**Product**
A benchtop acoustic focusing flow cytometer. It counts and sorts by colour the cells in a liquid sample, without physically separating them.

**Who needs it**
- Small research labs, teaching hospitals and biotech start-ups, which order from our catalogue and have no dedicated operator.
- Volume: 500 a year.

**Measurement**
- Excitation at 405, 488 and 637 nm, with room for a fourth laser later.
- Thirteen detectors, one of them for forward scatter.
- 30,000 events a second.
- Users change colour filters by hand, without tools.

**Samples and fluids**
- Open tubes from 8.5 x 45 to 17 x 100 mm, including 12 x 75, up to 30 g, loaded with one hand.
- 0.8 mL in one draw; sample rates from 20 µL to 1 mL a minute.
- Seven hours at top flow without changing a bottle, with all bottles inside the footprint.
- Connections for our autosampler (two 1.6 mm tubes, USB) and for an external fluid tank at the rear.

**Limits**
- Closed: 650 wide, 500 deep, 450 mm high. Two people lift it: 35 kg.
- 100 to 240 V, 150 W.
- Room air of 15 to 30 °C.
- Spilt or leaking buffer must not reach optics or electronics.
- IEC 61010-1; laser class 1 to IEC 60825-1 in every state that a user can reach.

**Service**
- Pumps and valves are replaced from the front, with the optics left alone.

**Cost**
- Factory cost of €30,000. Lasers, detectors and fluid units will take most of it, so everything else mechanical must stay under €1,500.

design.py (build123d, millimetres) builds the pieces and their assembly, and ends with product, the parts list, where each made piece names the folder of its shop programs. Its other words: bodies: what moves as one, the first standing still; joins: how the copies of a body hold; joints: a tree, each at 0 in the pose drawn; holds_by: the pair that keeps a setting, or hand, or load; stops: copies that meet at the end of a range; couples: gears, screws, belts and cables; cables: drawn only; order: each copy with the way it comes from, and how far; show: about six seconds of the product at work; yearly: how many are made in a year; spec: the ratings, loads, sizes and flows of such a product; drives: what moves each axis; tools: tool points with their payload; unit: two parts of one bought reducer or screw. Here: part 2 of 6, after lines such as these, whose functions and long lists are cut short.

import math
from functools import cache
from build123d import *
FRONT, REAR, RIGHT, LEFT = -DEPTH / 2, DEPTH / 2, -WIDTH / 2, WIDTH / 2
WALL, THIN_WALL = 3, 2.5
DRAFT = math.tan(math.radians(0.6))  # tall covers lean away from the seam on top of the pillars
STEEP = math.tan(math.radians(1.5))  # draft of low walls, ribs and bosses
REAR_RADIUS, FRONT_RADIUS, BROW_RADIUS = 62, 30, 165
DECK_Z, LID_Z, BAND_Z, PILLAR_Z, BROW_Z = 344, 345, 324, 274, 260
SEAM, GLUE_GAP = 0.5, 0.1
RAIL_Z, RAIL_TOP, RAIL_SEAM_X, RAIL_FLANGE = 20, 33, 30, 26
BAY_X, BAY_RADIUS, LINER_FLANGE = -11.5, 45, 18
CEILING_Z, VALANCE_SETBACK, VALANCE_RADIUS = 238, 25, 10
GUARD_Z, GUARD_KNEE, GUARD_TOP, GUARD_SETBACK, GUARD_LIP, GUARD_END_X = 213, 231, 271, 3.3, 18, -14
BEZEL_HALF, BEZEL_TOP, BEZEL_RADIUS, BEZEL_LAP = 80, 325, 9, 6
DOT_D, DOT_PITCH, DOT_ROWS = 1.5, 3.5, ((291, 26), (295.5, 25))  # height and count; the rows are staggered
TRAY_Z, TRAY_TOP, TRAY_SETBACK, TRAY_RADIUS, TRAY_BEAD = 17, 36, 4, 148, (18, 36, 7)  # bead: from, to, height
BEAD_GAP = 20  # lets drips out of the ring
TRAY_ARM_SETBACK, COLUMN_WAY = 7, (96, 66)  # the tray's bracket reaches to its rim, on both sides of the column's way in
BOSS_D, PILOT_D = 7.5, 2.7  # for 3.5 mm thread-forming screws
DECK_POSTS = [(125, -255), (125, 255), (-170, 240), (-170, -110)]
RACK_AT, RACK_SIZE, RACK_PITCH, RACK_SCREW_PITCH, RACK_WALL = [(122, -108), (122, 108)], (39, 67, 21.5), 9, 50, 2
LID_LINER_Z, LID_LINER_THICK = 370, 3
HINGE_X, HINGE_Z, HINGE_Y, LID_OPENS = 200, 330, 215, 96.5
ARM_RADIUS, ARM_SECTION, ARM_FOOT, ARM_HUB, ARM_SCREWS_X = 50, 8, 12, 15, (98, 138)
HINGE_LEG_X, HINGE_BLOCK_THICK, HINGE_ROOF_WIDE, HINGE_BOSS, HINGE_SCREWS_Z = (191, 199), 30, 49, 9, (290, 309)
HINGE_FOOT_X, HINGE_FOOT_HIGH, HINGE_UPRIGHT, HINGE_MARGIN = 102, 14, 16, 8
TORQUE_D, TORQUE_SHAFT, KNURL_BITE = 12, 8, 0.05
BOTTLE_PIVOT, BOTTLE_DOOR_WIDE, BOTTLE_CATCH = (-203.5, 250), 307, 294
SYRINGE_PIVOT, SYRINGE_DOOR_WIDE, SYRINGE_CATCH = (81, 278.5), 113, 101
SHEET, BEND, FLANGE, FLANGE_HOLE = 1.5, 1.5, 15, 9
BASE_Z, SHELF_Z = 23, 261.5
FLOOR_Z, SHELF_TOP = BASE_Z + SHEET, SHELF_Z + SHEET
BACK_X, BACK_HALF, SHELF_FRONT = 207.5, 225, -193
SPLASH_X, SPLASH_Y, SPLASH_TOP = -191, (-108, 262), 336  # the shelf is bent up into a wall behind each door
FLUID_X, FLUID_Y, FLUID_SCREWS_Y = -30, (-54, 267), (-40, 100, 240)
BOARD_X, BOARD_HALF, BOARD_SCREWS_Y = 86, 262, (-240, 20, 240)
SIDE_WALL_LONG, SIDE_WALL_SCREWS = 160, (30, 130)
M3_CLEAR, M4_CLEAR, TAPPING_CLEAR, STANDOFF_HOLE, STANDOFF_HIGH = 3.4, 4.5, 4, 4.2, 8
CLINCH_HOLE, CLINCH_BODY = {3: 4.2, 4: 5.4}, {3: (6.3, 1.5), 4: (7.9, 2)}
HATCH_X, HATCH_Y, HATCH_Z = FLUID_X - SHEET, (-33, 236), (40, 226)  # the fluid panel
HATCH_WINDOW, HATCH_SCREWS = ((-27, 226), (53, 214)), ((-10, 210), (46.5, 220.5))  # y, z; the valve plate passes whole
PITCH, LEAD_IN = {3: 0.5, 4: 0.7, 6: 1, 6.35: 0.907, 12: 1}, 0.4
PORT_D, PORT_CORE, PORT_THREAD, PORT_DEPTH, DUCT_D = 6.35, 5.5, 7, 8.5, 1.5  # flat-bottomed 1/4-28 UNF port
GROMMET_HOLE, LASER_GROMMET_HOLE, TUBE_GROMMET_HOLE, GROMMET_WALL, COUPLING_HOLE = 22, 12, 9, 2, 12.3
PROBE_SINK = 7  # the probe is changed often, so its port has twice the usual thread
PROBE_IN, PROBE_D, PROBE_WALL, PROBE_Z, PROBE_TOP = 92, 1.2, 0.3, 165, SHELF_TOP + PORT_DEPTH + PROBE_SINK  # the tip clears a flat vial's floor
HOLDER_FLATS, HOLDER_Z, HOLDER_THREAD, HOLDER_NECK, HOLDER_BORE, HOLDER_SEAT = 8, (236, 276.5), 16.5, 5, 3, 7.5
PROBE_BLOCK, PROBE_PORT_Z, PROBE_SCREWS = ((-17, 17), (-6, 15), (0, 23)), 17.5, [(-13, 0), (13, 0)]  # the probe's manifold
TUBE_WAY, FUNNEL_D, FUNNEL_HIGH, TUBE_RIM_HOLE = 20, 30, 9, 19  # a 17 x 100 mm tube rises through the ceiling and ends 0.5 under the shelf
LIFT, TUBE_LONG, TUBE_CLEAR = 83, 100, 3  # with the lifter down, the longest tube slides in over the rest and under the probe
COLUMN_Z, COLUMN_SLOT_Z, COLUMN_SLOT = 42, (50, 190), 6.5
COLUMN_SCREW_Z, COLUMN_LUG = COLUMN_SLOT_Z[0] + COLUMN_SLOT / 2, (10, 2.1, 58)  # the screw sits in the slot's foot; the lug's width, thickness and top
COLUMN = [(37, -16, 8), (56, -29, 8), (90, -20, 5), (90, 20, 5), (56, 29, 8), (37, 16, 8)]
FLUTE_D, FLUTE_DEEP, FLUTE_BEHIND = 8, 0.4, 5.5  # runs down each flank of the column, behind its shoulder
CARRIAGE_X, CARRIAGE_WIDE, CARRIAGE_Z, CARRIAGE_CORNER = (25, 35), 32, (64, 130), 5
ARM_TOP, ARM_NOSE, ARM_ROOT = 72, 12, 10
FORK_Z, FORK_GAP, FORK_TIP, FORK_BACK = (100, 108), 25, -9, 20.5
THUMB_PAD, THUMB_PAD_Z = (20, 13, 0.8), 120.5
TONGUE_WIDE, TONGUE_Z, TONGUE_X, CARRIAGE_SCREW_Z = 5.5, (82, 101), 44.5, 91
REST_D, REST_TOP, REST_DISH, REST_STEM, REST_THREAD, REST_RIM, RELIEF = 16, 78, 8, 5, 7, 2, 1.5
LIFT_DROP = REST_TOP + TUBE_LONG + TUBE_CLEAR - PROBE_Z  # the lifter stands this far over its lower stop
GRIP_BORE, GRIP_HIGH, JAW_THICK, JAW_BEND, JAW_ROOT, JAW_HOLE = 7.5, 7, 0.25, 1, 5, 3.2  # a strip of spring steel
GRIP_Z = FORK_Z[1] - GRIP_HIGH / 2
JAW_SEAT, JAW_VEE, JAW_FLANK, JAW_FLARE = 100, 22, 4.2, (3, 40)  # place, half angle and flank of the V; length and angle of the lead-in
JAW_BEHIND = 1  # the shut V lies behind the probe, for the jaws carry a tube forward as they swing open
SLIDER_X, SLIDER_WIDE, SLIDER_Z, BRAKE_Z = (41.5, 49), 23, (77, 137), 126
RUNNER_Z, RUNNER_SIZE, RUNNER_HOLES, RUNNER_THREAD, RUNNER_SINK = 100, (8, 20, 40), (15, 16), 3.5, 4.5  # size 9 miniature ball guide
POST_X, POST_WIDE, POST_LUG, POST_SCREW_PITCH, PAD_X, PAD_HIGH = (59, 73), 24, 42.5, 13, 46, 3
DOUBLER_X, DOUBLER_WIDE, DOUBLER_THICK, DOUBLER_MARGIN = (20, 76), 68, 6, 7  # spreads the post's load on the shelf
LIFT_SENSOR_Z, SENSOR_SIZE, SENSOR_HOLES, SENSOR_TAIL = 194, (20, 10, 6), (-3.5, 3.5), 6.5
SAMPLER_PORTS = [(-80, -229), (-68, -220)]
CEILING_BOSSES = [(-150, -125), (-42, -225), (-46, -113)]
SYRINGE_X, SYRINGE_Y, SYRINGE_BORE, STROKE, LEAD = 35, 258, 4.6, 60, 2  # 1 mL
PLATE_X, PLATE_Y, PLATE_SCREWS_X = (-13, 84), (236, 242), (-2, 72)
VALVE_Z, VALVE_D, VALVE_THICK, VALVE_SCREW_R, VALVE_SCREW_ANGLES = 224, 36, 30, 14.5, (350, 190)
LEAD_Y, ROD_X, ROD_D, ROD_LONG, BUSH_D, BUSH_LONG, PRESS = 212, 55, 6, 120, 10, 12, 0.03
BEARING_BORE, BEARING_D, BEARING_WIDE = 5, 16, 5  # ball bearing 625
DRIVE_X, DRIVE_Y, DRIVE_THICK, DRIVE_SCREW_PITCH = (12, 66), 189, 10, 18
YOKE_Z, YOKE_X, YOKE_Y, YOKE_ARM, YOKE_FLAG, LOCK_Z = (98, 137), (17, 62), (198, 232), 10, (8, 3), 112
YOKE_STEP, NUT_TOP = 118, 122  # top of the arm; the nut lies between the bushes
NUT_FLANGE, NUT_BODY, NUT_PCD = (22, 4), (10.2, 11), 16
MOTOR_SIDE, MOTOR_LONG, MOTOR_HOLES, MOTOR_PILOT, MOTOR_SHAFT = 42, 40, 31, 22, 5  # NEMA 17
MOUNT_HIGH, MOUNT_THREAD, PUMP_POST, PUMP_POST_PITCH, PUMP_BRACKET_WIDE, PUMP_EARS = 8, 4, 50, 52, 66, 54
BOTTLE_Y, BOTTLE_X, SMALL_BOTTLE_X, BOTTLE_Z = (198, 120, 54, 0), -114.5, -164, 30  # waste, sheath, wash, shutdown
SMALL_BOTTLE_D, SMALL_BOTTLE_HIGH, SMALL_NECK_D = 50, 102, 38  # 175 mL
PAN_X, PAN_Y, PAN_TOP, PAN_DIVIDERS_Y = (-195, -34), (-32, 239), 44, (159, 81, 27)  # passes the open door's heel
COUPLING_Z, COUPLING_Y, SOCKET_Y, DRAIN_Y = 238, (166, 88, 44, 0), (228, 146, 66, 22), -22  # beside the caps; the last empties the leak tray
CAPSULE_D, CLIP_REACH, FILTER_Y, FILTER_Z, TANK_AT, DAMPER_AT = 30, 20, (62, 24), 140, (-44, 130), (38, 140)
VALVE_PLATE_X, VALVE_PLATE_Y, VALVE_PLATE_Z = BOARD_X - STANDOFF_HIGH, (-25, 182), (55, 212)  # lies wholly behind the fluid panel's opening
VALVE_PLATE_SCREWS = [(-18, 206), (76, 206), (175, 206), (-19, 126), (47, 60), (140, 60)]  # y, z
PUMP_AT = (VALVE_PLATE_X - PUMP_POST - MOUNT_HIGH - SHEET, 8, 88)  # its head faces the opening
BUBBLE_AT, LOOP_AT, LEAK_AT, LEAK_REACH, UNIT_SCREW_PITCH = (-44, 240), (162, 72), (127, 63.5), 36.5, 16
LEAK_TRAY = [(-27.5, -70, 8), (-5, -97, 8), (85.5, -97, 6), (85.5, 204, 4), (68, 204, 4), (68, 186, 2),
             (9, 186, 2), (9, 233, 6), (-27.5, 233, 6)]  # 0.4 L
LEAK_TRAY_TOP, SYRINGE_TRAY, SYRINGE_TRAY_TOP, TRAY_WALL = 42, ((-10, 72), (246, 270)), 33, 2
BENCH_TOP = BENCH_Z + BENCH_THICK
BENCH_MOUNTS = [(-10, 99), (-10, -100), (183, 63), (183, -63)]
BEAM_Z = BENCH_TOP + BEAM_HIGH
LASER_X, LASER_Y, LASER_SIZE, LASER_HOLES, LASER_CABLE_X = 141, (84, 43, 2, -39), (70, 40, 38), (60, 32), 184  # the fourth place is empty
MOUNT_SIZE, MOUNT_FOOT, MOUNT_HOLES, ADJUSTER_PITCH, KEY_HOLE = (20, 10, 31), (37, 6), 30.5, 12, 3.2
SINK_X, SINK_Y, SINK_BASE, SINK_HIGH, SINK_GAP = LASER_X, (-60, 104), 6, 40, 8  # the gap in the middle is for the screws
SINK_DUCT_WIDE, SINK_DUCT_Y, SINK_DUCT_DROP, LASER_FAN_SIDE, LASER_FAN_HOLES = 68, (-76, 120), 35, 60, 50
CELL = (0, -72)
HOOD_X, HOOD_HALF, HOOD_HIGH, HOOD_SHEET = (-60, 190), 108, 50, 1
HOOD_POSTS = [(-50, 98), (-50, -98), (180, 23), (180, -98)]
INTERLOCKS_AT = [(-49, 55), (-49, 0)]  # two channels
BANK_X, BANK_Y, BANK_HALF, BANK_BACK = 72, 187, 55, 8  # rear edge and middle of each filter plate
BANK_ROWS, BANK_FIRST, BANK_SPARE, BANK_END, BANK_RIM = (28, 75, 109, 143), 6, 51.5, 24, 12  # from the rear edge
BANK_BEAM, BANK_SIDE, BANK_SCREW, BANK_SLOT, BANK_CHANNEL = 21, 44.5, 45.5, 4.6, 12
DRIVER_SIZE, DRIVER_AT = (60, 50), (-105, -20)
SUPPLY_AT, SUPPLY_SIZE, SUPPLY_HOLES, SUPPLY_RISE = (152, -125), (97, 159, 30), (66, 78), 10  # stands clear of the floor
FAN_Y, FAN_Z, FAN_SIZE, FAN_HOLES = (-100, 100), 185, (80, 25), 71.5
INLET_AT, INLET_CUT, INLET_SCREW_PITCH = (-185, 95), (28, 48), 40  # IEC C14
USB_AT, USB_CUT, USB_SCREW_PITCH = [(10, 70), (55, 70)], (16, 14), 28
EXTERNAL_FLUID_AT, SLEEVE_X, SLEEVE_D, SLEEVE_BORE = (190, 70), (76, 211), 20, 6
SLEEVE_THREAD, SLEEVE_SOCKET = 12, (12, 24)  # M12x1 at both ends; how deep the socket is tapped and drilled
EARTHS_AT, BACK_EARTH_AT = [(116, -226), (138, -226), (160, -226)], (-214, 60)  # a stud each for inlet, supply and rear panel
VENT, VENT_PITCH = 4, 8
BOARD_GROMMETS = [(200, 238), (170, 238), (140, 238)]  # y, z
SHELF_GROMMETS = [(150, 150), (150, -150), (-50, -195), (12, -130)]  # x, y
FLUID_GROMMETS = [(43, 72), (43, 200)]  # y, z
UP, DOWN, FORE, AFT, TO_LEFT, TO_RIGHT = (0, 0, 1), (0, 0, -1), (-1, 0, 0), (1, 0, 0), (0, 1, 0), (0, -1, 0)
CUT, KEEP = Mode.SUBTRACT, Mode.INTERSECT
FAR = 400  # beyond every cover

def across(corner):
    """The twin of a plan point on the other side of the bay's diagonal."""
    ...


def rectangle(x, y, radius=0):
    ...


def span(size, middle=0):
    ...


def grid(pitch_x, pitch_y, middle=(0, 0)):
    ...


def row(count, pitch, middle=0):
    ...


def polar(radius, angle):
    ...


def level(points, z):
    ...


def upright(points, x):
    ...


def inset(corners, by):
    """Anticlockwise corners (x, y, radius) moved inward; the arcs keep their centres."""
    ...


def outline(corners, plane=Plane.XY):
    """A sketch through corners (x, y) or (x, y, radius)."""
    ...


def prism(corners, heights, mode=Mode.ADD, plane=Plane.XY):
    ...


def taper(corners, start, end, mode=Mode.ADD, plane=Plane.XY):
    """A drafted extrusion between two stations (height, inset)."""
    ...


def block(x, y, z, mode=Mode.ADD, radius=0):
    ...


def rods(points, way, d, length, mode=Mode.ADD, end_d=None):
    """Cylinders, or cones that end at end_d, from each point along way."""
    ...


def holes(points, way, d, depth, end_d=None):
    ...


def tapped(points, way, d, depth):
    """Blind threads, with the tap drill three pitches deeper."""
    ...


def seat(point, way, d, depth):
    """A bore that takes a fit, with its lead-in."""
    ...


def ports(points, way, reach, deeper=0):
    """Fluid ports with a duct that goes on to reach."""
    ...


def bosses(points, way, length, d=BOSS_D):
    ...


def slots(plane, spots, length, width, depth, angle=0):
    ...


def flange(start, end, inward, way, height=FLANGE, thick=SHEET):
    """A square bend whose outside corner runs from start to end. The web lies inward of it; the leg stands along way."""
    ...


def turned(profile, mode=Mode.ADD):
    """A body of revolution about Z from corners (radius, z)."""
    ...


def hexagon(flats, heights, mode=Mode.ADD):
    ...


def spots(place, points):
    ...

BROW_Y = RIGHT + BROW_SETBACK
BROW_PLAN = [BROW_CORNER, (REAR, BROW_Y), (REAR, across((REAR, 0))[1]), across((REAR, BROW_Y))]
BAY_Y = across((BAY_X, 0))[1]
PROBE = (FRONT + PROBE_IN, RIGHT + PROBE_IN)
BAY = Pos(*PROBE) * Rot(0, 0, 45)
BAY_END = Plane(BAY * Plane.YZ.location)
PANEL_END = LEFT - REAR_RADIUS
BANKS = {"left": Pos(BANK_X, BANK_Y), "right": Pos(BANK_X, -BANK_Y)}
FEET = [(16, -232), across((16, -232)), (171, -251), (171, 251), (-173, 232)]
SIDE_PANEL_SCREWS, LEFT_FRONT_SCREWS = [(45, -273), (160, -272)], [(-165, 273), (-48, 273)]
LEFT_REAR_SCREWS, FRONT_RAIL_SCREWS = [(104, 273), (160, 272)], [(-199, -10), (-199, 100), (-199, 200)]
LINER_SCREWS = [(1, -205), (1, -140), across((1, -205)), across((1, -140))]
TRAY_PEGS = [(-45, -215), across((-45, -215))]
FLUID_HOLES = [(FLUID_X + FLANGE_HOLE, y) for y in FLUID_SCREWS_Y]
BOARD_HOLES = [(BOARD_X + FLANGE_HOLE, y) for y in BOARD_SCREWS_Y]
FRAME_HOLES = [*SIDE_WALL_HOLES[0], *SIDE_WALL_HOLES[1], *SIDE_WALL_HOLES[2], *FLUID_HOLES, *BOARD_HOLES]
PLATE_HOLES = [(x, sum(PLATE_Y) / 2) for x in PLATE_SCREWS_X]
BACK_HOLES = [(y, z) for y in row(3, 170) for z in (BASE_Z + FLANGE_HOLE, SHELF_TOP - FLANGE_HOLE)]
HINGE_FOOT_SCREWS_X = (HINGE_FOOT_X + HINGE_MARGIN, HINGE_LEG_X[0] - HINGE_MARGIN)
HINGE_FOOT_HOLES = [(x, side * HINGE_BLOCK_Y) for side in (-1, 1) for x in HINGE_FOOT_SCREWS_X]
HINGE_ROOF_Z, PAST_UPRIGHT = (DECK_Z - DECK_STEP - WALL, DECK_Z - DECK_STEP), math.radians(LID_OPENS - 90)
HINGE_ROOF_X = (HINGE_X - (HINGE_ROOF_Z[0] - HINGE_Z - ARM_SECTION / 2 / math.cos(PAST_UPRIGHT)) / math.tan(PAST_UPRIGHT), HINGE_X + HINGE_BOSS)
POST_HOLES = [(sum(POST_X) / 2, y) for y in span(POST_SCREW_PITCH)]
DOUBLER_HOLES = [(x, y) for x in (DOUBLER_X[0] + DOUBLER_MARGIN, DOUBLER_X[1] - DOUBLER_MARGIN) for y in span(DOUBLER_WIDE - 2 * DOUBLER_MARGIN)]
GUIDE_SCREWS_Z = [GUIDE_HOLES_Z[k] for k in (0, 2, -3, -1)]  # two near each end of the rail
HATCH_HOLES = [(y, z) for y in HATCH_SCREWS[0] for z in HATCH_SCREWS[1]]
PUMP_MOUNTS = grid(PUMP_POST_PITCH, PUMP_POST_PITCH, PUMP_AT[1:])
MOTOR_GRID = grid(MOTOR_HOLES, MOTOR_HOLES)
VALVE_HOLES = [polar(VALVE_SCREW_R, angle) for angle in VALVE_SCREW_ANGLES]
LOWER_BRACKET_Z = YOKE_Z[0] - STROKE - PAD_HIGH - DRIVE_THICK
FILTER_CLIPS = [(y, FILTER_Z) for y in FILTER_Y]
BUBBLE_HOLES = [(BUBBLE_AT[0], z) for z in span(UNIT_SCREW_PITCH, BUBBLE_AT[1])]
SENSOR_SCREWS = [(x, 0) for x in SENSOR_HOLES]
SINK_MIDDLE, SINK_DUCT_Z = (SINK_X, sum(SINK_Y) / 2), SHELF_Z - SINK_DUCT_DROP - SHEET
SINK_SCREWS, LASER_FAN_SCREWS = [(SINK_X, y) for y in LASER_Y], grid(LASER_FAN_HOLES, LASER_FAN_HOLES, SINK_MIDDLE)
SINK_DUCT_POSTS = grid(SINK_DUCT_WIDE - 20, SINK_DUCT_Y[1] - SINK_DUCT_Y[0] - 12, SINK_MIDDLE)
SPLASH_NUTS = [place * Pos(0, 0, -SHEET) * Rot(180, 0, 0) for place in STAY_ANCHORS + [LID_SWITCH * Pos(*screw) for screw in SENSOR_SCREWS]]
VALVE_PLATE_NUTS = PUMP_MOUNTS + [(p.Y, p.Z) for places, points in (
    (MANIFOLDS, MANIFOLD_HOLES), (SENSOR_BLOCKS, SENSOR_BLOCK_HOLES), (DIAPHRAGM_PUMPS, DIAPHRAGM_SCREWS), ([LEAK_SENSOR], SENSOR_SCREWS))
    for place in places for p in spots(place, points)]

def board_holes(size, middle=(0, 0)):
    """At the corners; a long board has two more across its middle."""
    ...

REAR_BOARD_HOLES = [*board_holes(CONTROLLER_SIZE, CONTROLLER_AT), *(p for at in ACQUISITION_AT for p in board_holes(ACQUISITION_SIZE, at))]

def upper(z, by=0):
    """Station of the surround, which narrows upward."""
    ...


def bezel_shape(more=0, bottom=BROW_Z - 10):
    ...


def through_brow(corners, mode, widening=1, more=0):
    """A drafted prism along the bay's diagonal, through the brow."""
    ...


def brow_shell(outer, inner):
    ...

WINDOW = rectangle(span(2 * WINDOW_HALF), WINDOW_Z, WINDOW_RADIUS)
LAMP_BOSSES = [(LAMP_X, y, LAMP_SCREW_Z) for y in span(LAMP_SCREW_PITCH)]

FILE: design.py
def make_bezel():
    with BuildPart() as backing:  # laps behind the brow, and gives the window its ledge
        add(brow_shell(WALL, WALL + 1.3))
        through_brow(bezel_shape(BEZEL_LAP, GUARD_TOP + 2), KEEP)
        through_brow(WINDOW, CUT, -1, -4)
    with BuildPart() as posts:
        bosses(spots(BAY, LAMP_BOSSES), -BAY_END.z_dir, 16, 6)
        taper(BROW_PLAN, upper(BROW_Z, WALL), upper(DECK_Z, WALL), mode=KEEP)
    with BuildPart() as bezel:
        add(brow_shell(0, WALL))
        through_brow(bezel_shape(0, BROW_Z), KEEP)
        through_brow(WINDOW, CUT, -1)
        add(backing.part)
        add(posts.part)
        holes(spots(BAY, LAMP_BOSSES), -BAY_END.z_dir, 2.2, 8.5)
    return bezel.part


def make_status_window():
    with BuildPart() as window:
        add(brow_shell(0.5, WALL))
        through_brow(WINDOW, KEEP, -1, -0.2)
        holes(spots(BAY, [(-65, y, z) for z, count in DOT_ROWS for y in row(count, DOT_PITCH)]), BAY_END.z_dir, DOT_D, 30)
    return window.part


def guard_station(z, by=0):
    return (z, GUARD_SETBACK + by + (GUARD_TOP - z) * DRAFT)


@cache
def guard_body(wall=0):
    with BuildPart() as body:
        taper(BROW_PLAN, (GUARD_Z, GUARD_LIP + 1.3 * wall), guard_station(GUARD_KNEE + wall / 3, wall))
        taper(BROW_PLAN, guard_station(GUARD_KNEE + wall / 3, wall), guard_station(GUARD_TOP, wall))
    return body.part


def make_guard():
    with BuildPart() as guard:
        add(guard_body())
        add(guard_body(THIN_WALL), mode=CUT)
        taper(rectangle((-FAR, GUARD_END_X), (-FAR, across((GUARD_END_X, 0))[1])),
              (GUARD_Z, 0), (GUARD_TOP, (GUARD_TOP - GUARD_Z) * DRAFT), mode=KEEP)
    return guard.part


@cache
def ceiling_body(wall=0):
    """The valance, under a brim that carries the guard."""
    corner = BROW_Y + VALANCE_SETBACK
    cup = [(across((0, corner))[0], corner, BROW_RADIUS - VALANCE_SETBACK),
           (BAY_X, corner, 14), (BAY_X, BAY_Y, BAY_RADIUS), across((BAY_X, corner, 14))]
    brim = SHELF_Z - WALL + wall
    with BuildPart() as rim:
        taper(BROW_PLAN, guard_station(brim, THIN_WALL + GLUE_GAP + wall), guard_station(GUARD_TOP, THIN_WALL + GLUE_GAP + wall))
        edge = BAY_X - SEAM + 2 * wall
        taper(rectangle((-FAR, edge), (-FAR, across((edge, 0))[1]), BAY_RADIUS), (brim, 0.3), (GUARD_TOP, 0), mode=KEEP)
    with BuildPart() as body:
        taper(cup, (CEILING_Z + wall, 1.3 + wall), (brim, 0.8 + wall))
        fillet(body.edges().group_by(Axis.Z)[0], VALANCE_RADIUS - wall)
        add(rim.part)
        holes(level([PROBE], CEILING_Z), UP, FUNNEL_D + 2 * wall, FUNNEL_HIGH, TUBE_WAY + 2 * wall)  # centres a leaning tube
    return body.part


def column_station(z, by=0):
    return (z, by + (140 - z) * DRAFT)


def make_bay_ceiling():
    floor = CEILING_Z + WALL
    with BuildPart() as ceiling:
        add(ceiling_body())
        add(ceiling_body(WALL), mode=CUT)
        bosses(level(CEILING_BOSSES, SHELF_Z), DOWN, SHELF_Z - floor)
        holes(level(CEILING_BOSSES, SHELF_Z), DOWN, PILOT_D + 0.1, SHELF_Z - floor - 1, PILOT_D - 0.3)
        prism(inset(COLUMN, column_station(floor, -0.3)[1]), (CEILING_Z, floor), CUT, Plane(BAY))
        holes(level(SAMPLER_PORTS, CEILING_Z), UP, 6.3, WALL)
    return ceiling.part


@cache
def column_body(wall=0):
    with BuildPart() as body:
        taper(COLUMN, column_station(COLUMN_Z + wall, wall), column_station(CEILING_Z + WALL, wall))
        if not wall:
            fillet(body.edges().group_by(Axis.Z)[0], 1.5)
            for shoulder, tail in ((COLUMN[1], COLUMN[2]), (COLUMN[4], COLUMN[3])):
                flank = (Vector(tail[:2]) - Vector(shoulder[:2])).normalized()
                out = flank.cross(Vector(UP)) * math.copysign(1, -shoulder[1])
                off = FLUTE_D / 2 - FLUTE_DEEP - column_station(0)[1]
                holes([Vector(shoulder[:2]) + flank * FLUTE_BEHIND + out * off], Vector(UP) + out * DRAFT, FLUTE_D, FAR)
    return body.part


def column_slot():
    """With the screw's hole through the lug."""
    with BuildPart() as slot:
        taper(rectangle(span(COLUMN_SLOT), COLUMN_SLOT_Z, COLUMN_SLOT / 2 - 0.5), (30, -0.15), (42, 0.15), plane=Plane.YZ)
        block((POST_LUG - COLUMN_LUG[1], POST_LUG), span(COLUMN_LUG[0]), (COLUMN_Z, COLUMN_LUG[2]), CUT)
        rods([(POST_LUG, 0, COLUMN_SCREW_Z)], FORE, M3_CLEAR, 2 * COLUMN_LUG[1])
    return slot.part


def make_column():
    wide, thick, top = COLUMN_LUG
    with BuildPart() as column:
        add(column_body())
        add(column_body(THIN_WALL), mode=CUT)
        taper(rectangle((POST_LUG - 2 * thick, POST_LUG), span(wide)), (COLUMN_Z + THIN_WALL, 0), (top, 0.15))
        add(column_slot(), mode=CUT)
    return column.part


TRAY = [(across((0, BROW_Y + TRAY_SETBACK))[0], BROW_Y + TRAY_SETBACK, TRAY_RADIUS), (BAY_X + 1, BROW_Y + TRAY_SETBACK, 4),
        (BAY_X + 1, BAY_Y + 1, BAY_RADIUS), across((BAY_X + 1, BROW_Y + TRAY_SETBACK, 4))]


def tray_bead(less, foot):
    """The raised ring that keeps drips off the rim."""
    start, end, high = TRAY_BEAD
    ring = [(*TRAY[0][:2], TRAY_RADIUS - 6), (*TRAY[1][:2], end + 6), TRAY[2], (*TRAY[3][:2], end + 6)]
    with BuildPart() as bead:
        taper(ring, (foot, start + less), (foot + high, start + less + 5))
        taper(ring, (foot, end - less), (foot + high, end - less - 5), mode=CUT)
        taper(rectangle((-60, 20), span(BEAD_GAP)), (foot, 5 - less), (foot + high, -less), CUT, Plane(BAY))
    return bead.part


@cache
def tray_body():
    with BuildPart() as body:
        taper(TRAY, (TRAY_Z, 0.8), (TRAY_TOP, 0))
        under = [(TRAY[0][0] + WALL, TRAY[0][1] + WALL, TRAY[0][2] - WALL), (0, TRAY[0][1] + WALL), (0, 0), (TRAY[0][0] + WALL, 0)]
        prism(under, (TRAY_Z, RAIL_Z), CUT)
        add(tray_bead(1.7, RAIL_Z), mode=CUT)
        rods(level(TRAY_PEGS, RAIL_Z), DOWN, 3.5, 2.5, end_d=3)
    return body.part


def make_drip_tray():
    floor = RAIL_Z + THIN_WALL
    with BuildPart() as room:
        taper(TRAY, (floor, THIN_WALL + 0.6), (TRAY_TOP, THIN_WALL))
        add(tray_bead(0, floor), mode=CUT)
    with BuildPart() as tray:
        add(tray_body())
        add(room.part, mode=CUT)
    return tray.part


@cache
def rack_body(wall=0):
    with BuildPart() as body:
        taper(rectangle(span(RACK_SIZE[0]), span(RACK_SIZE[1]), 5), (0, wall), (RACK_SIZE[2] - wall, wall + RACK_SIZE[2] * STEEP))
    return body.part


def make_spare_rack():
    screws, roof = [(0, y, 0) for y in span(RACK_SCREW_PITCH)], RACK_SIZE[2] - RACK_WALL
    with BuildPart() as rack:
        add(rack_body())
        add(rack_body(RACK_WALL), mode=CUT)
        bosses(screws, UP, roof, 6.5)
        holes(screws, UP, PILOT_D + 0.1, roof - 1, PILOT_D - 0.3)
        for y, kind in zip(row(5, RACK_PITCH), ("dichroic", "filter", "filter", "filter", "dichroic")):
            prism(blade_plan(kind, 0.4), (roof, RACK_SIZE[2]), CUT, Plane(Pos(0, y)))
    return rack.part


def bank_rows(name, side):
    """Mirror rows of one laser's bank; the blue bank has one more."""
    return BANK_ROWS if (name, side) == ("right", -1) else BANK_ROWS[:-1]


def bank_long(name, side):
    return bank_rows(name, side)[-1] + BANK_END + BANK_RIM


def bank_plan(name, back=0):
    short, long = -bank_long(name, 1), -bank_long(name, -1)
    front = [(short, BANK_HALF, 9), (short, -BANK_HALF, 9)] if short == long else [(short, BANK_HALF, 9), (short, 0, 5.5),
                                                                                   (long, 0, 6), (long, -BANK_HALF, 9)]
    return [(back, -BANK_HALF, 9), (back, BANK_HALF, 9), *front]


# ================================================================ chassis sheets
BEND_OUT = BEND + SHEET
DECK_CORNER = 51.5  # rear corners of base and shelf
CELL_WINDOW = (span(74, CELL[0]), span(32, CELL[1]))


def bank_screws(name):
    return [(-BANK_FIRST - 1, side * BANK_SCREW) for side in (-1, 1)] + [(9 - bank_long(name, side), side * BANK_SCREW) for side in (-1, 1)]


BANK_POSTS = [(p.X, p.Y) for name, place in BANKS.items() for p in spots(place, bank_screws(name))]
SHELF_NUTS = [*BANK_POSTS, *DECK_POSTS, *BENCH_MOUNTS]


def make_base():
    edge, back, bay = 7.5, BACK_X - BEND_OUT, BAY_X + 6.5
    toe = [(bay, -256), (22, RIGHT + edge)]
    with BuildPart() as base:
        prism([(bay, across((bay, 0))[1], BAY_RADIUS + 6.5), *toe, (back, RIGHT + edge, DECK_CORNER), (back, LEFT - edge, DECK_CORNER),
               (FRONT + edge, LEFT - edge, FRONT_RADIUS - edge), *map(across, toe[::-1])], (BASE_Z, FLOOR_Z))
        flange((BACK_X, -BACK_HALF, BASE_Z), (BACK_X, BACK_HALF, BASE_Z), FORE, UP, FLANGE + 1)
        block((FRONT, BOTTLE_PIVOT[0] + 6), span(12, BOTTLE_PIVOT[1]), (BASE_Z, FLOOR_Z), CUT, 2)
        block(span(12, SYRINGE_PIVOT[0]), (SYRINGE_PIVOT[1] - 6, LEFT), (BASE_Z, FLOOR_Z), CUT, 2)
        slots(Plane.XY.offset(BASE_Z), [(150, y) for y in row(16, VENT_PITCH + 2, 100)], 70, VENT, SHEET)  # air intake
        holes(level(FEET, BASE_Z), UP, CLINCH_HOLE[4], SHEET)
        holes(level(EARTHS_AT, BASE_Z), UP, 4, SHEET)
        holes(level(FRAME_HOLES + PLATE_HOLES + grid(*SUPPLY_HOLES, SUPPLY_AT), BASE_Z), UP, M3_CLEAR, SHEET)
        holes(level(SIDE_PANEL_SCREWS + LEFT_FRONT_SCREWS + LEFT_REAR_SCREWS, BASE_Z), UP, TAPPING_CLEAR, SHEET)
        holes(level(LINER_SCREWS + FRONT_RAIL_SCREWS, BASE_Z), UP, CLINCH_HOLE[3], SHEET)
        holes(upright(BACK_HOLES[::2], BACK_X), FORE, CLINCH_HOLE[3], SHEET)
    return base.part


def make_shelf():
    """Its two upright walls keep hands and splashes off the optics deck while a door is open."""
    back, side, brow = BACK_X - BEND_OUT, LEFT - 8.5, across((SHELF_FRONT, 0))[1]
    door = (SYRINGE_PIVOT[0] - SYRINGE_DOOR_WIDE - 4, SYRINGE_PIVOT[0] + 12)
    front, left, relief = SPLASH_X + BEND_OUT, FLUID_Y[1] - BEND_OUT, 2 * SHEET
    with BuildPart() as shelf:
        prism([(SHELF_FRONT, brow, BROW_RADIUS - 11), (5, brow), (20, -side), (back, -side, DECK_CORNER), (back, side, DECK_CORNER),
               (door[1], side), (door[1], left, 2), (door[0], left, 2), (door[0], side), (front, side, 16),
               (front, SPLASH_Y[0] - relief, 2), (SHELF_FRONT, SPLASH_Y[0] - relief)], (SHELF_Z, SHELF_TOP))
        flange((SPLASH_X, SPLASH_Y[0], SHELF_Z), (SPLASH_X, SPLASH_Y[1], SHELF_Z), AFT, UP, SPLASH_TOP - SHELF_Z)
        flange((door[0] + relief, FLUID_Y[1], SHELF_Z), (door[1] - relief, FLUID_Y[1], SHELF_Z), TO_RIGHT, UP, SPLASH_TOP - SHELF_Z)
        for nut in SPLASH_NUTS:
            holes([nut.position], -Plane(nut).z_dir, CLINCH_HOLE[3], SHEET)
        flange((BACK_X, -BACK_HALF, SHELF_TOP), (BACK_X, BACK_HALF, SHELF_TOP), FORE, DOWN, FLANGE + 1)
        block(*CELL_WINDOW, (SHELF_Z, SHELF_TOP), CUT, 5)
        block(span(SINK_DUCT_WIDE - 2 * SHEET, SINK_X), (SINK_Y[0] - 2, SINK_Y[1] + 2), (SHELF_Z, SHELF_TOP), CUT, 2)  # the heat sink hangs through
        holes(level(SHELF_GROMMETS, SHELF_Z), UP, GROMMET_HOLE, SHEET)
        holes(level([(LASER_CABLE_X, y) for y in LASER_Y], SHELF_Z), UP, LASER_GROMMET_HOLE, SHEET)
        holes(level(FRAME_HOLES + PLATE_HOLES, SHELF_Z) + spots(BAY, level(PROBE_SCREWS, SHELF_Z)), UP, M3_CLEAR, SHEET)
        holes(level(CEILING_BOSSES, SHELF_Z), UP, TAPPING_CLEAR, SHEET)
        holes(spots(BAY, level(POST_HOLES, SHELF_Z)) + level(HINGE_FOOT_HOLES, SHELF_Z), UP, M4_CLEAR, SHEET)
        holes(spots(BAY, level(DOUBLER_HOLES, SHELF_Z)), UP, CLINCH_HOLE[4], SHEET)
        holes(level([PROBE], SHELF_Z), UP, TUBE_RIM_HOLE, SHEET)
        holes(level(board_holes(DRIVER_SIZE, DRIVER_AT), SHELF_Z), UP, STANDOFF_HOLE, SHEET)
        holes(level(SHELF_NUTS + SINK_DUCT_POSTS, SHELF_Z), UP, CLINCH_HOLE[3], SHEET)
        holes(upright(BACK_HOLES[1::2], BACK_X), FORE, CLINCH_HOLE[3], SHEET)
    return shelf.part


def make_side_wall():
    """Stands on each side of the bottle bay, and behind the sample bay. The end flange takes the door's magnet."""
    half = (SHELF_Z - FLOOR_Z) / 2
    with BuildPart() as wall:
        block((BEND_OUT, SIDE_WALL_LONG), (0, SHEET), span(2 * (half - BEND_OUT)))
        for side in (-1, 1):
            flange((BEND_OUT + 2, 0, side * half), (SIDE_WALL_LONG, 0, side * half), (0, 0, -side), TO_LEFT)
            holes([(x, FLANGE_HOLE, side * half) for x in SIDE_WALL_SCREWS], (0, 0, -side), CLINCH_HOLE[3], SHEET)
        flange((0, 0, BEND_OUT + 2 - half), (0, 0, half - BEND_OUT - 2), AFT, TO_LEFT)
    return wall.part


def bulkhead(x, y, screws):
    """An upright sheet across the instrument, flanged to the rear at the base and at the shelf."""
    block((x, x + SHEET), y, (FLOOR_Z + BEND_OUT, SHELF_Z - BEND_OUT))
    for z, way in ((FLOOR_Z, UP), (SHELF_Z, DOWN)):
        flange((x, y[0], z), (x, y[1] - 2, z), way, AFT)
        holes(level(screws, z), way, CLINCH_HOLE[3], SHEET)

def make_fluid_bulkhead():
    with BuildPart() as wall:
        bulkhead(FLUID_X, (FLUID_Y[0], FLUID_Y[1] - BEND_OUT), FLUID_HOLES)
        flange((FLUID_X, FLUID_Y[1], FLOOR_Z + BEND_OUT + 2), (FLUID_X, FLUID_Y[1], SHELF_Z - BEND_OUT - 2), TO_RIGHT, AFT)
        holes([(FLUID_X, y, COUPLING_Z) for y in (*COUPLING_Y, DRAIN_Y)], AFT, COUPLING_HOLE, SHEET)
        holes([(FLUID_X, y, COUPLING_Z) for y in SOCKET_Y], AFT, 8.3, SHEET)
        prism(rectangle(*HATCH_WINDOW, 5), (FLUID_X, FLUID_X + SHEET), CUT, Plane.YZ)
        holes(upright(HATCH_HOLES, FLUID_X), AFT, CLINCH_HOLE[3], SHEET)
        holes(upright([*BUBBLE_HOLES, TANK_AT], FLUID_X), AFT, M3_CLEAR, SHEET)
    return wall.part


def make_fluid_panel():
    """Comes out through the bottle bay with the filters on it, and lays the valves and pumps open."""
    with BuildPart() as panel:
        prism(rectangle(HATCH_Y, HATCH_Z, 3), (HATCH_X, FLUID_X), plane=Plane.YZ)
        holes(upright(FLUID_GROMMETS, HATCH_X), AFT, GROMMET_HOLE, SHEET)
        holes(upright([*HATCH_HOLES, *FILTER_CLIPS], HATCH_X), AFT, M3_CLEAR, SHEET)
    return panel.part


def make_valve_plate():
    """Carries the valves and pumps. Each of them, and the plate itself, unscrews straight through the fluid panel's opening."""
    with BuildPart() as plate:
        prism(rectangle(VALVE_PLATE_Y, VALVE_PLATE_Z, 3), (VALVE_PLATE_X, VALVE_PLATE_X + SHEET), plane=Plane.YZ)
        holes(upright([*VALVE_PLATE_SCREWS, LOOP_AT], VALVE_PLATE_X), AFT, M3_CLEAR, SHEET)
        holes(upright(VALVE_PLATE_NUTS, VALVE_PLATE_X), AFT, CLINCH_HOLE[3], SHEET)
    return plate.part


def make_board_bulkhead():
    with BuildPart() as wall:
        bulkhead(BOARD_X, span(2 * BOARD_HALF), BOARD_HOLES)
        holes(upright(REAR_BOARD_HOLES + VALVE_PLATE_SCREWS, BOARD_X), AFT, STANDOFF_HOLE, SHEET)
        holes(upright(BOARD_GROMMETS, BOARD_X), AFT, GROMMET_HOLE, SHEET)
        holes(upright([EXTERNAL_FLUID_AT], BOARD_X), AFT, COUPLING_HOLE, SHEET)
    return wall.part


def make_supply_sleeve():
    """Carries the rear coupling and encloses its hose across the electronics bay; a leak runs out into the leak tray. Z runs to the rear."""
    (mouth, end), (threaded, deep), shoulder = SLEEVE_X, SLEEVE_SOCKET, BOARD_X + SHEET
    pitch, crest, bore = PITCH[SLEEVE_THREAD], SLEEVE_THREAD / 2, SLEEVE_BORE / 2
    core, neck = crest - pitch / 2, crest - RELIEF / 2
    with BuildPart() as sleeve:
        turned([(bore, mouth), (crest - pitch, mouth), (crest, mouth + pitch), (crest, shoulder - RELIEF), (neck, shoulder - RELIEF),
                (neck, shoulder), (SLEEVE_D / 2, shoulder), (SLEEVE_D / 2, end), (crest, end), (crest, end - threaded),
                (core, end - threaded), (core, end - deep), (bore, end - deep - 0.6 * (core - bore))])
    return sleeve.part


INLET_HOLES = [(y, INLET_AT[1]) for y in span(INLET_SCREW_PITCH, INLET_AT[0])]
USB_HOLES = [(y + dy, z) for y, z in USB_AT for dy in span(USB_SCREW_PITCH)]
FAN_SCREWS = [p for y in FAN_Y for p in grid(FAN_HOLES, FAN_HOLES, (y, FAN_Z))]


def make_rear_panel():
    face, thick = Plane.YZ.offset(BACK_X), (0, SHEET)
    with BuildPart() as panel:
        prism(rectangle(span(2 * PANEL_END - 2), (RAIL_Z + 1, BAND_Z - SEAM), 2), thick, plane=face)
        for dy in row(9, VENT_PITCH):  # fan grilles
            slots(face, [(y + dy, FAN_Z) for y in FAN_Y], 2 * round(math.sqrt(38**2 - dy**2)), VENT, SHEET, 90)
        slots(face, [(y, BEAM_Z - 2) for y in row(21, VENT_PITCH, 20)], 32, VENT, SHEET, 90)  # air for the optics deck; the hood behind them is blank
        prism(rectangle(span(INLET_CUT[0], INLET_AT[0]), span(INLET_CUT[1], INLET_AT[1]), 1.5), thick, CUT, face)
        for y, z in USB_AT:
            prism(rectangle(span(USB_CUT[0], y), span(USB_CUT[1], z), 1), thick, CUT, face)
        holes(upright([EXTERNAL_FLUID_AT], BACK_X), AFT, SLEEVE_D + 2 * SEAM, SHEET)
        holes(upright(BACK_HOLES + USB_HOLES, BACK_X), AFT, M3_CLEAR, SHEET)
        holes(upright(FAN_SCREWS, BACK_X), AFT, M4_CLEAR, SHEET)
        holes(upright(INLET_HOLES, BACK_X), AFT, CLINCH_HOLE[3], SHEET)
        holes(upright([BACK_EARTH_AT], BACK_X), AFT, 4, SHEET)
    return panel.part


def make_tray_bracket():
    """Reaches out under the liner and carries the drip tray out to its rim."""
    edge, end, rim = BAY_X + LINER_FLANGE, -213, TRAY[0][1] + TRAY_ARM_SETBACK
    side = [(-14, rim, 3), (-8, end, 3), (edge, end, 3)]
    with BuildPart() as bracket:
        prism([(edge, across((edge, 0))[1], BAY_RADIUS + LINER_FLANGE), *map(across, side[::-1]),
               (across((0, rim))[0], rim, TRAY_RADIUS - TRAY_ARM_SETBACK), *side], (RAIL_Z - SHEET, RAIL_Z))
        prism(rectangle((-FAR, COLUMN_WAY[0]), span(COLUMN_WAY[1]), 10), (RAIL_Z - SHEET, RAIL_Z), CUT, Plane(BAY))
        holes(level(LINER_SCREWS, RAIL_Z), DOWN, M3_CLEAR, SHEET)
        holes(level(TRAY_PEGS, RAIL_Z), DOWN, 4.2, SHEET)
    return bracket.part


def make_pump_bracket():
    """Stands on four rubber mounts, with the motor behind it. Its lug carries the pulse damper."""
    x, y, z = PUMP_AT
    (right, left), (low, high), lug, top = span(PUMP_BRACKET_WIDE, y), span(PUMP_BRACKET_WIDE, z), span(12, DAMPER_AT[0]), DAMPER_AT[1] + 6
    with BuildPart() as bracket:
        prism([(right, low, 4), (left, low, 4), (left, high, 2), (lug[1], high + 6, 2), (lug[1], top, 3), (lug[0], top, 3),
               (lug[0], high, 3), (right, high, 4)], (x, x + SHEET), plane=Plane.YZ)
        holes([PUMP_AT], AFT, MOTOR_PILOT + 0.3, SHEET)
        holes(upright([*grid(MOTOR_HOLES, MOTOR_HOLES, (y, z)), *PUMP_MOUNTS, DAMPER_AT], x), AFT, M3_CLEAR, SHEET)
        holes([(x, ear, z) for ear in span(PUMP_EARS, y)], AFT, CLINCH_HOLE[3], SHEET)
    return bracket.part


def make_sink_duct():
    """Hangs under the shelf, clear of the heat sink. Its fan blows in at the middle, and the air leaves at both ends."""
    with BuildPart() as duct:
        block(span(SINK_DUCT_WIDE - 2 * BEND_OUT, SINK_X), SINK_DUCT_Y, (SINK_DUCT_Z, SINK_DUCT_Z + SHEET))
        for x, inward in zip(span(SINK_DUCT_WIDE, SINK_X), (AFT, FORE)):
            flange((x, SINK_DUCT_Y[0], SINK_DUCT_Z), (x, SINK_DUCT_Y[1], SINK_DUCT_Z), inward, UP, SINK_DUCT_DROP + SEAM)
        holes(level([SINK_MIDDLE], SINK_DUCT_Z), UP, LASER_FAN_SIDE - 8, SHEET)
        holes(level(LASER_FAN_SCREWS, SINK_DUCT_Z), UP, CLINCH_HOLE[4], SHEET)
        holes(level(SINK_DUCT_POSTS, SINK_DUCT_Z), UP, M3_CLEAR, SHEET)
    return duct.part


def make_laser_hood():
    """Has no opening at the beams' height: the lasers' heat leaves through the optical plate."""
    t = HOOD_SHEET
    top, high = BENCH_TOP + HOOD_HIGH + t, HOOD_HIGH + t - SEAM
    x, y = (HOOD_X[0] + 2 * t, HOOD_X[1] - 2 * t), span(2 * HOOD_HALF - 4 * t)
    with BuildPart() as hood:
        block(x, y, (top - t, top))
        for side in (-1, 1):
            flange((x[0] + t, side * HOOD_HALF, top), (x[1] - t, side * HOOD_HALF, top), (0, -side, 0), DOWN, high, t)
        for end, inward in zip(HOOD_X, (AFT, FORE)):
            flange((end, y[0] + t, top), (end, y[1] - t, top), inward, DOWN, high, t)
        block(span(16, CELL[0]), (0, FAR), (BENCH_TOP, BENCH_TOP + 9), CUT)  # for the fibres
        block((-FAR, 0), span(14, CELL[1]), (BENCH_TOP, BENCH_TOP + 9), CUT)  # for the scatter lead
        for _, y in INTERLOCKS_AT:
            block((-FAR, 0), span(8, y - 24), (BENCH_TOP, BENCH_TOP + 6), CUT)  # for the interlock's lead
        holes([p for mount in (*ADJUSTABLE, MIRRORS[-1]) for p in spots(mount, level(ADJUSTERS, HOOD_HIGH))], UP, KEY_HOLE, t)  # for the key, across the beams' plane
        holes(level(HOOD_POSTS, top), DOWN, M3_CLEAR, t)
    return hood.part


def make_bottle_pan():
    rib = 1.6
    with BuildPart() as pan:
        add(pan_body())
        taper(rectangle(PAN_X, PAN_Y, 8), (BOTTLE_Z, THIN_WALL + 0.4), (PAN_TOP, THIN_WALL), CUT)
        for y in PAN_DIVIDERS_Y:
            taper(rectangle((PAN_X[0] + 1, PAN_X[1] - 1), span(rib, y)), (BOTTLE_Z, 0), (PAN_TOP - 4, 0.15))
        taper(rectangle(span(rib, SMALL_BOTTLE_X + SMALL_BOTTLE_D / 2 + 3), (PAN_Y[0] + 1, PAN_DIVIDERS_Y[1])), (BOTTLE_Z, 0), (PAN_TOP - 4, 0.15))
    return pan.part


@cache
def pan_body():
    under = BOTTLE_Z - THIN_WALL
    with BuildPart() as body:
        taper(rectangle(PAN_X, PAN_Y, 8), (FLOOR_Z, 0.55), (PAN_TOP, 0))
        prism(inset(rectangle(PAN_X, PAN_Y, 8), THIN_WALL), (FLOOR_Z, under), CUT)
    return body.part


@cache
def leak_tray_body(wall=0):
    """The front wall leans out over the fluid bulkhead's flange."""
    toe, high = FLUID_X + FLANGE + 2.5 + wall * math.sqrt(2), LEAK_TRAY_TOP - FLOOR_Z
    with BuildPart() as body:
        taper(LEAK_TRAY, (FLOOR_Z + wall, wall + (high - wall) * STEEP), (LEAK_TRAY_TOP, wall))
        prism([(toe, FLOOR_Z), (toe - high, LEAK_TRAY_TOP), (toe - high, FLOOR_Z)], span(2 * FAR), CUT, Plane.XZ)
        if wall:
            fillet(body.edges().group_by(Axis.Z)[0], wall / 2)
    return body.part


def make_leak_tray():
    """Lies under the flow cell, the valves, the pumps and the reservoir."""
    with BuildPart() as tray:
        add(leak_tray_body())
        add(leak_tray_body(TRAY_WALL), mode=CUT)
    return tray.part


@cache
def syringe_tray_body(wall=0):
    with BuildPart() as body:
        taper(rectangle(*SYRINGE_TRAY, 5), (FLOOR_Z + wall, wall + 0.25), (SYRINGE_TRAY_TOP, wall))
        if wall:
            fillet(body.edges().group_by(Axis.Z)[0], wall / 2)
    return body.part


def make_syringe_tray():
    with BuildPart() as tray:
        add(syringe_tray_body())
        add(syringe_tray_body(TRAY_WALL), mode=CUT)
    return tray.part


# ================================================================ lid hinges
def make_hinge_arm():
    """Gooseneck about its pivot. The foot lies under the lid's liner."""
    foot, half = LID_LINER_Z - HINGE_Z, ARM_SECTION / 2
    with BuildPart() as arm:
        with BuildSketch(Plane.XZ) as shape:
            Circle(ARM_RADIUS + half)
            Circle(ARM_RADIUS - half, mode=CUT)
            add(outline(rectangle((-FAR, half), (-FAR, foot))), mode=KEEP)
            add(outline(rectangle(span(ARM_SECTION), (-ARM_RADIUS, 0))))
            add(outline(rectangle((ARM_SCREWS_X[0] - HINGE_X - 6, -20), (foot - ARM_FOOT, foot))))
            Circle(ARM_HUB / 2)
            inside = [(-half, -ARM_RADIUS + half), (-half, -ARM_HUB / 2), (half, -ARM_HUB / 2), (-ARM_RADIUS + half, foot - ARM_FOOT)]
            fillet([shape.vertices().sort_by_distance(point)[0] for point in inside], 3.5)
        extrude(amount=half, both=True)
        holes([(0, -half, 0)], TO_LEFT, TORQUE_SHAFT - KNURL_BITE, ARM_SECTION)
        holes([(x - HINGE_X, 0, foot) for x in ARM_SCREWS_X], DOWN, TAPPING_CLEAR, ARM_FOOT)
    return arm.part


def make_hinge_block():
    """Its roof closes the deck's opening, and stops the arm of the open lid."""
    (nose, tail), (front, back), low = HINGE_ROOF_X, HINGE_LEG_X, HINGE_SCREWS_Z[0] - HINGE_MARGIN
    cheek = HINGE_Z - HINGE_BOSS / 2
    with BuildPart() as piece:
        prism([(nose, HINGE_ROOF_Z[1]), (nose, HINGE_Z), (front, HINGE_Z - HINGE_BOSS + 2, 6.5), (front, low), (back, low),
               (back, cheek - tail + back, 6.5), (tail, cheek), (tail, HINGE_ROOF_Z[1])], span(HINGE_BLOCK_THICK), plane=Plane.XZ)
        block(HINGE_ROOF_X, span(HINGE_ROOF_WIDE), HINGE_ROOF_Z)
        holes([(HINGE_X, -HINGE_BLOCK_THICK / 2, HINGE_Z)], TO_LEFT, TORQUE_D - KNURL_BITE, HINGE_BLOCK_THICK)
        holes([(back, 0, z) for z in HINGE_SCREWS_Z], FORE, M4_CLEAR, back - front)
    return piece.part


def make_hinge_bracket():
    back, foot, top = HINGE_LEG_X[0], SHELF_TOP + HINGE_FOOT_HIGH, HINGE_SCREWS_Z[1] + HINGE_MARGIN - 1
    with BuildPart() as bracket:
        prism([(HINGE_FOOT_X, SHELF_TOP), (back, SHELF_TOP), (back, top), (back - HINGE_UPRIGHT, top, 4),
               (back - HINGE_UPRIGHT, foot, 12), (HINGE_FOOT_X, foot, 4)], span(ARM_SECTION), plane=Plane.XZ)
        tapped([(back, 0, z) for z in HINGE_SCREWS_Z], FORE, 4, 10)
        tapped([(x, 0, SHELF_TOP) for x in HINGE_FOOT_SCREWS_X], UP, 4, 10)
    return bracket.part


# ================================================================ tube lifter
FORK_MOUTH = rectangle((-30, FORK_BACK), span(FORK_GAP), 6.5)


def make_lifter_carriage():
    front, back = CARRIAGE_X
    half = CARRIAGE_WIDE / 2
    with BuildPart() as carriage:
        prism([(-ARM_NOSE, CARRIAGE_Z[0]), (back, CARRIAGE_Z[0], 6), (back, CARRIAGE_Z[1]), (front, CARRIAGE_Z[1]), (front, FORK_Z[1], 4.2),
               (FORK_TIP, FORK_Z[1]), (FORK_TIP, FORK_Z[0]), (front, FORK_Z[0], 4.2), (front, ARM_TOP, ARM_ROOT), (-ARM_NOSE, ARM_TOP)],
              (-half, half), plane=Plane.XZ)
        with BuildSketch(Plane.XY.offset(CARRIAGE_Z[0])):  # the lower arm tapers to a round nose
            add(outline(rectangle((-ARM_NOSE, front - ARM_ROOT), (-half, half))))
            root = [(front - ARM_ROOT, -half), (front - ARM_ROOT, half)]
            add(outline([(-ARM_NOSE, -ARM_NOSE, ARM_NOSE - 1), *root, (-ARM_NOSE, ARM_NOSE, ARM_NOSE - 1)]), mode=CUT)
        extrude(amount=ARM_TOP - CARRIAGE_Z[0], mode=CUT)
        prism(rectangle((-half, half), (0, CARRIAGE_Z[1]), CARRIAGE_CORNER), span(FAR), KEEP, Plane.YZ)
        prism(FORK_MOUTH, FORK_Z, CUT)
        prism(rectangle(span(THUMB_PAD[0]), span(THUMB_PAD[1], THUMB_PAD_Z), 3.5), (front, front + THUMB_PAD[2]), CUT, Plane.YZ)
        block((back, TONGUE_X), span(TONGUE_WIDE), TONGUE_Z)
        holes([(front, 0, CARRIAGE_SCREW_Z)], AFT, M3_CLEAR, TONGUE_X - front)
        holes([(front, 0, CARRIAGE_SCREW_Z)], AFT, 6, 3.5)
        holes([(FORK_BACK, 0, GRIP_Z)], AFT, 3, back - FORK_BACK)
        holes([(0, 0, CARRIAGE_Z[0])], UP, 4, ARM_TOP - CARRIAGE_Z[0])
    return carriage.part


def jaw_line():
    """Corners of the strip's middle line, from one jaw's tip round to the other's."""
    seat = Vector(JAW_BEHIND, 0) + Vector(polar((GRIP_BORE + JAW_THICK) / 2 / math.cos(math.radians(JAW_VEE)), JAW_SEAT))
    heel, throat = (seat + Vector(polar(JAW_FLANK, JAW_SEAT + side * (90 + JAW_VEE))) for side in (-1, 1))
    jaw = [Vector(FORK_BACK - JAW_THICK / 2, JAW_ROOT), heel, seat, throat, throat + Vector(polar(JAW_FLARE[0], 180 - JAW_FLARE[1]))]
    return [Vector(corner.X, -corner.Y) for corner in jaw[::-1]] + jaw


def make_fork_lining():
    """A clip whose two V jaws hold a tube of 8.5 to 17 mm under the probe."""
    with BuildPart() as lining:
        with BuildSketch(Plane.XY.offset(GRIP_Z)):
            with BuildLine():
                FilletPolyline(*jaw_line(), radius=JAW_BEND + JAW_THICK / 2)
            trace(line_width=JAW_THICK)
        extrude(amount=GRIP_HIGH / 2, both=True)
        holes([(FORK_BACK, 0, GRIP_Z)], FORE, JAW_HOLE, JAW_THICK)
    return lining.part


def make_tube_rest():
    depth = REST_DISH / 2 * math.tan(math.radians(30))
    tip, neck = ARM_TOP - REST_THREAD, ARM_TOP + RELIEF
    with BuildPart() as rest:
        turned([(0, tip), (1.5, tip), (2, tip + 0.5), (2, ARM_TOP - RELIEF), (1.5, ARM_TOP - RELIEF), (1.5, ARM_TOP), (REST_STEM / 2, ARM_TOP),
                (REST_STEM / 2, neck), (REST_D / 2, REST_TOP - REST_RIM), (REST_D / 2, REST_TOP), (REST_DISH / 2, REST_TOP), (0, REST_TOP - depth)])
    return rest.part


RUNNER_SCREWS = grid(*RUNNER_HOLES, (0, RUNNER_Z))
POST_Z = (COLUMN_Z + THIN_WALL, SHELF_Z)
LIFT_RANGE = (-LIFT_DROP, LIFT)
LUG_Z = (SLIDER_Z[0] - LIFT_DROP - PAD_HIGH, SLIDER_Z[1] + LIFT + PAD_HIGH)
LIFT_SENSOR = Location(Plane((sum(POST_X) / 2, POST_WIDE / 2, LIFT_SENSOR_Z), x_dir=FORE, z_dir=TO_LEFT))


def make_lifter_slider():
    front, back = SLIDER_X
    with BuildPart() as slider:
        prism(rectangle(span(SLIDER_WIDE), SLIDER_Z, 2), SLIDER_X, plane=Plane.YZ)
        prism(rectangle(span(TONGUE_WIDE + 0.1), (TONGUE_Z[0] - 3, TONGUE_Z[1] + 3), 2.2), (front, TONGUE_X), CUT, Plane.YZ)
        holes(upright(RUNNER_SCREWS, front), AFT, M3_CLEAR, back - front)
        holes(upright(RUNNER_SCREWS, front), AFT, 6, RUNNER_SINK)
        holes([(front, 0, CARRIAGE_SCREW_Z)], AFT, 3, back - front)
        holes([(front, 0, BRAKE_Z)], AFT, 6, back - front)
    return slider.part


def make_lifter_post():
    face, back = POST_X
    relief = 3.5
    with BuildPart() as post:
        prism([(POST_LUG, POST_Z[0] + 3), (POST_LUG + 3, POST_Z[0]), (back, POST_Z[0]), (back, POST_Z[1]), (face, POST_Z[1]),
               (face, LUG_Z[1] + 10, relief), (POST_LUG, LUG_Z[1] + 10), (POST_LUG, LUG_Z[1]), (face, LUG_Z[1], relief), (face, LUG_Z[0] - 3, relief),
               (PAD_X + 5, LUG_Z[0] - 3, relief), (PAD_X + 3.5, LUG_Z[0]), (POST_LUG, LUG_Z[0])], span(POST_WIDE), plane=Plane.XZ)
        holes([(face, 0, z) for z in GUIDE_SCREWS_Z], AFT, M3_CLEAR, back - face)
        tapped(level(POST_HOLES, POST_Z[1]), DOWN, 4, 10)
        tapped([(POST_LUG, 0, COLUMN_SCREW_Z)], AFT, 3, 7)
        tapped(spots(LIFT_SENSOR, SENSOR_SCREWS), TO_RIGHT, 3, 6)
    return post.part


def make_lifter_plate():
    with BuildPart() as plate:
        block(DOUBLER_X, span(DOUBLER_WIDE), (SHELF_TOP, SHELF_TOP + DOUBLER_THICK), radius=DOUBLER_MARGIN)
        holes(level(DOUBLER_HOLES + POST_HOLES, SHELF_TOP), UP, M4_CLEAR, DOUBLER_THICK)
    return plate.part


def make_probe():
    with BuildPart() as probe:
        rods([(0, 0, PROBE_Z)], UP, PROBE_D, PROBE_TOP - PROBE_Z)
        holes([(0, 0, PROBE_Z)], UP, PROBE_D - 2 * PROBE_WALL, PROBE_TOP - PROBE_Z)
    return probe.part


def make_probe_holder():
    """Screws into its 1/4-28 port from the bay, and presses the ferrule onto the port's floor."""
    (foot, top), neck, crest = HOLDER_Z, HOLDER_NECK / 2, PORT_D / 2
    shoulder = top - HOLDER_THREAD
    with BuildPart() as holder:
        hexagon(HOLDER_FLATS, (foot, shoulder))
        turned([(0, shoulder), (neck, shoulder), (neck, shoulder + RELIEF),
                (crest, shoulder + RELIEF), (crest, top - crest + neck), (neck, top), (0, top)])
        holes([(0, 0, top)], DOWN, HOLDER_BORE, top - foot - HOLDER_SEAT)
        holes([(0, 0, foot + HOLDER_SEAT)], DOWN, HOLDER_BORE, 0.3 * (HOLDER_BORE - PROBE_D), PROBE_D)  # the drill's point
        holes([(0, 0, foot)], UP, PROBE_D + 0.1, HOLDER_SEAT)
    return holder.part


PROBE_PORT = (0, PROBE_BLOCK[1][1], PROBE_PORT_Z)


def make_probe_manifold():
    with BuildPart() as manifold:
        block(*PROBE_BLOCK, radius=2)
        ports([(0, 0, 0)], UP, PROBE_PORT_Z + 1, PROBE_SINK)
        ports([PROBE_PORT], TO_RIGHT, PROBE_PORT[1] + 1)
        tapped(level(PROBE_SCREWS, 0), UP, 3, 8)
    return manifold.part


# ================================================================ syringe drive
VALVE = Location(Plane((SYRINGE_X, PLATE_Y[1], VALVE_Z), x_dir=FORE, z_dir=TO_LEFT))
HOME_SENSOR = Location(Plane((YOKE_X[1] + 15, PLATE_Y[0], YOKE_STEP - 4), x_dir=FORE, z_dir=TO_RIGHT))
DRIVE_SCREWS = [(x, PLATE_Y[1], z + DRIVE_THICK / 2) for z in (LOWER_BRACKET_Z, YOKE_Z[1]) for x in span(DRIVE_SCREW_PITCH, SYRINGE_X)]
LEAD_AXIS, ROD_AXIS = (SYRINGE_X, LEAD_Y), (ROD_X, LEAD_Y)
LEAD_MOTOR_SCREWS = grid(MOTOR_HOLES, MOTOR_HOLES, LEAD_AXIS)
NUT_SCREWS = [(SYRINGE_X, y) for y in span(NUT_PCD, LEAD_Y)]
EYE = 8  # the plunger's end, square
TUBE_WAYS = [tuple(p) for p in spots(VALVE, [(38, -25), (28, 26), (-28, 26), (-28, -33)])]


def make_syringe_plate():
    thick = PLATE_Y[1] - PLATE_Y[0]
    with BuildPart() as plate:
        block(PLATE_X, PLATE_Y, (FLOOR_Z, SHELF_Z))
        prism(rectangle(span(YOKE_ARM + 1.5, SYRINGE_X), (YOKE_Z[0] - STROKE - 3.5, YOKE_STEP + 3.5), 3.5), (-PLATE_Y[1], -PLATE_Y[0]), CUT, Plane.XZ)
        holes([(SYRINGE_X, PLATE_Y[0], VALVE_Z)], TO_LEFT, MOTOR_PILOT + 0.1, 2.5)
        holes([VALVE.position, *TUBE_WAYS], TO_RIGHT, TUBE_GROMMET_HOLE, thick)
        holes([*spots(VALVE, MOTOR_GRID), *DRIVE_SCREWS], TO_RIGHT, M3_CLEAR, thick)
        holes(spots(VALVE, VALVE_HOLES), TO_RIGHT, 3, thick)
        holes(spots(HOME_SENSOR, SENSOR_SCREWS), TO_LEFT, 3, thick)
        tapped(level(PLATE_HOLES, FLOOR_Z), UP, 3, 8)
        tapped(level(PLATE_HOLES, SHELF_Z), DOWN, 3, 8)
    return plate.part


def drive_bracket():
    prism([(DRIVE_X[0], DRIVE_Y, 4), (DRIVE_X[1], DRIVE_Y, 4), (DRIVE_X[1], PLATE_Y[0]), (DRIVE_X[0], PLATE_Y[0])], (0, DRIVE_THICK))
    tapped([(x, PLATE_Y[0], DRIVE_THICK / 2) for x in span(DRIVE_SCREW_PITCH, SYRINGE_X)], TO_RIGHT, 3, 8)


def make_bearing_bracket():
    with BuildPart() as bracket:
        drive_bracket()
        holes(level([LEAD_AXIS], 0), UP, 13, DRIVE_THICK)
        seat((*LEAD_AXIS, DRIVE_THICK), DOWN, BEARING_D - PRESS / 2, BEARING_WIDE)
        seat((*ROD_AXIS, DRIVE_THICK), DOWN, ROD_D + PRESS, DRIVE_THICK)
    return bracket.part


def make_motor_bracket():
    with BuildPart() as bracket:
        drive_bracket()
        holes(level([LEAD_AXIS], 0), UP, MOTOR_PILOT + 0.2, DRIVE_THICK)
        seat((*ROD_AXIS, 0), UP, ROD_D - PRESS, DRIVE_THICK)
        holes(level(LEAD_MOTOR_SCREWS, 0), UP, M3_CLEAR, DRIVE_THICK)
        holes(level(LEAD_MOTOR_SCREWS, 0), UP, 6, 4)
    return bracket.part
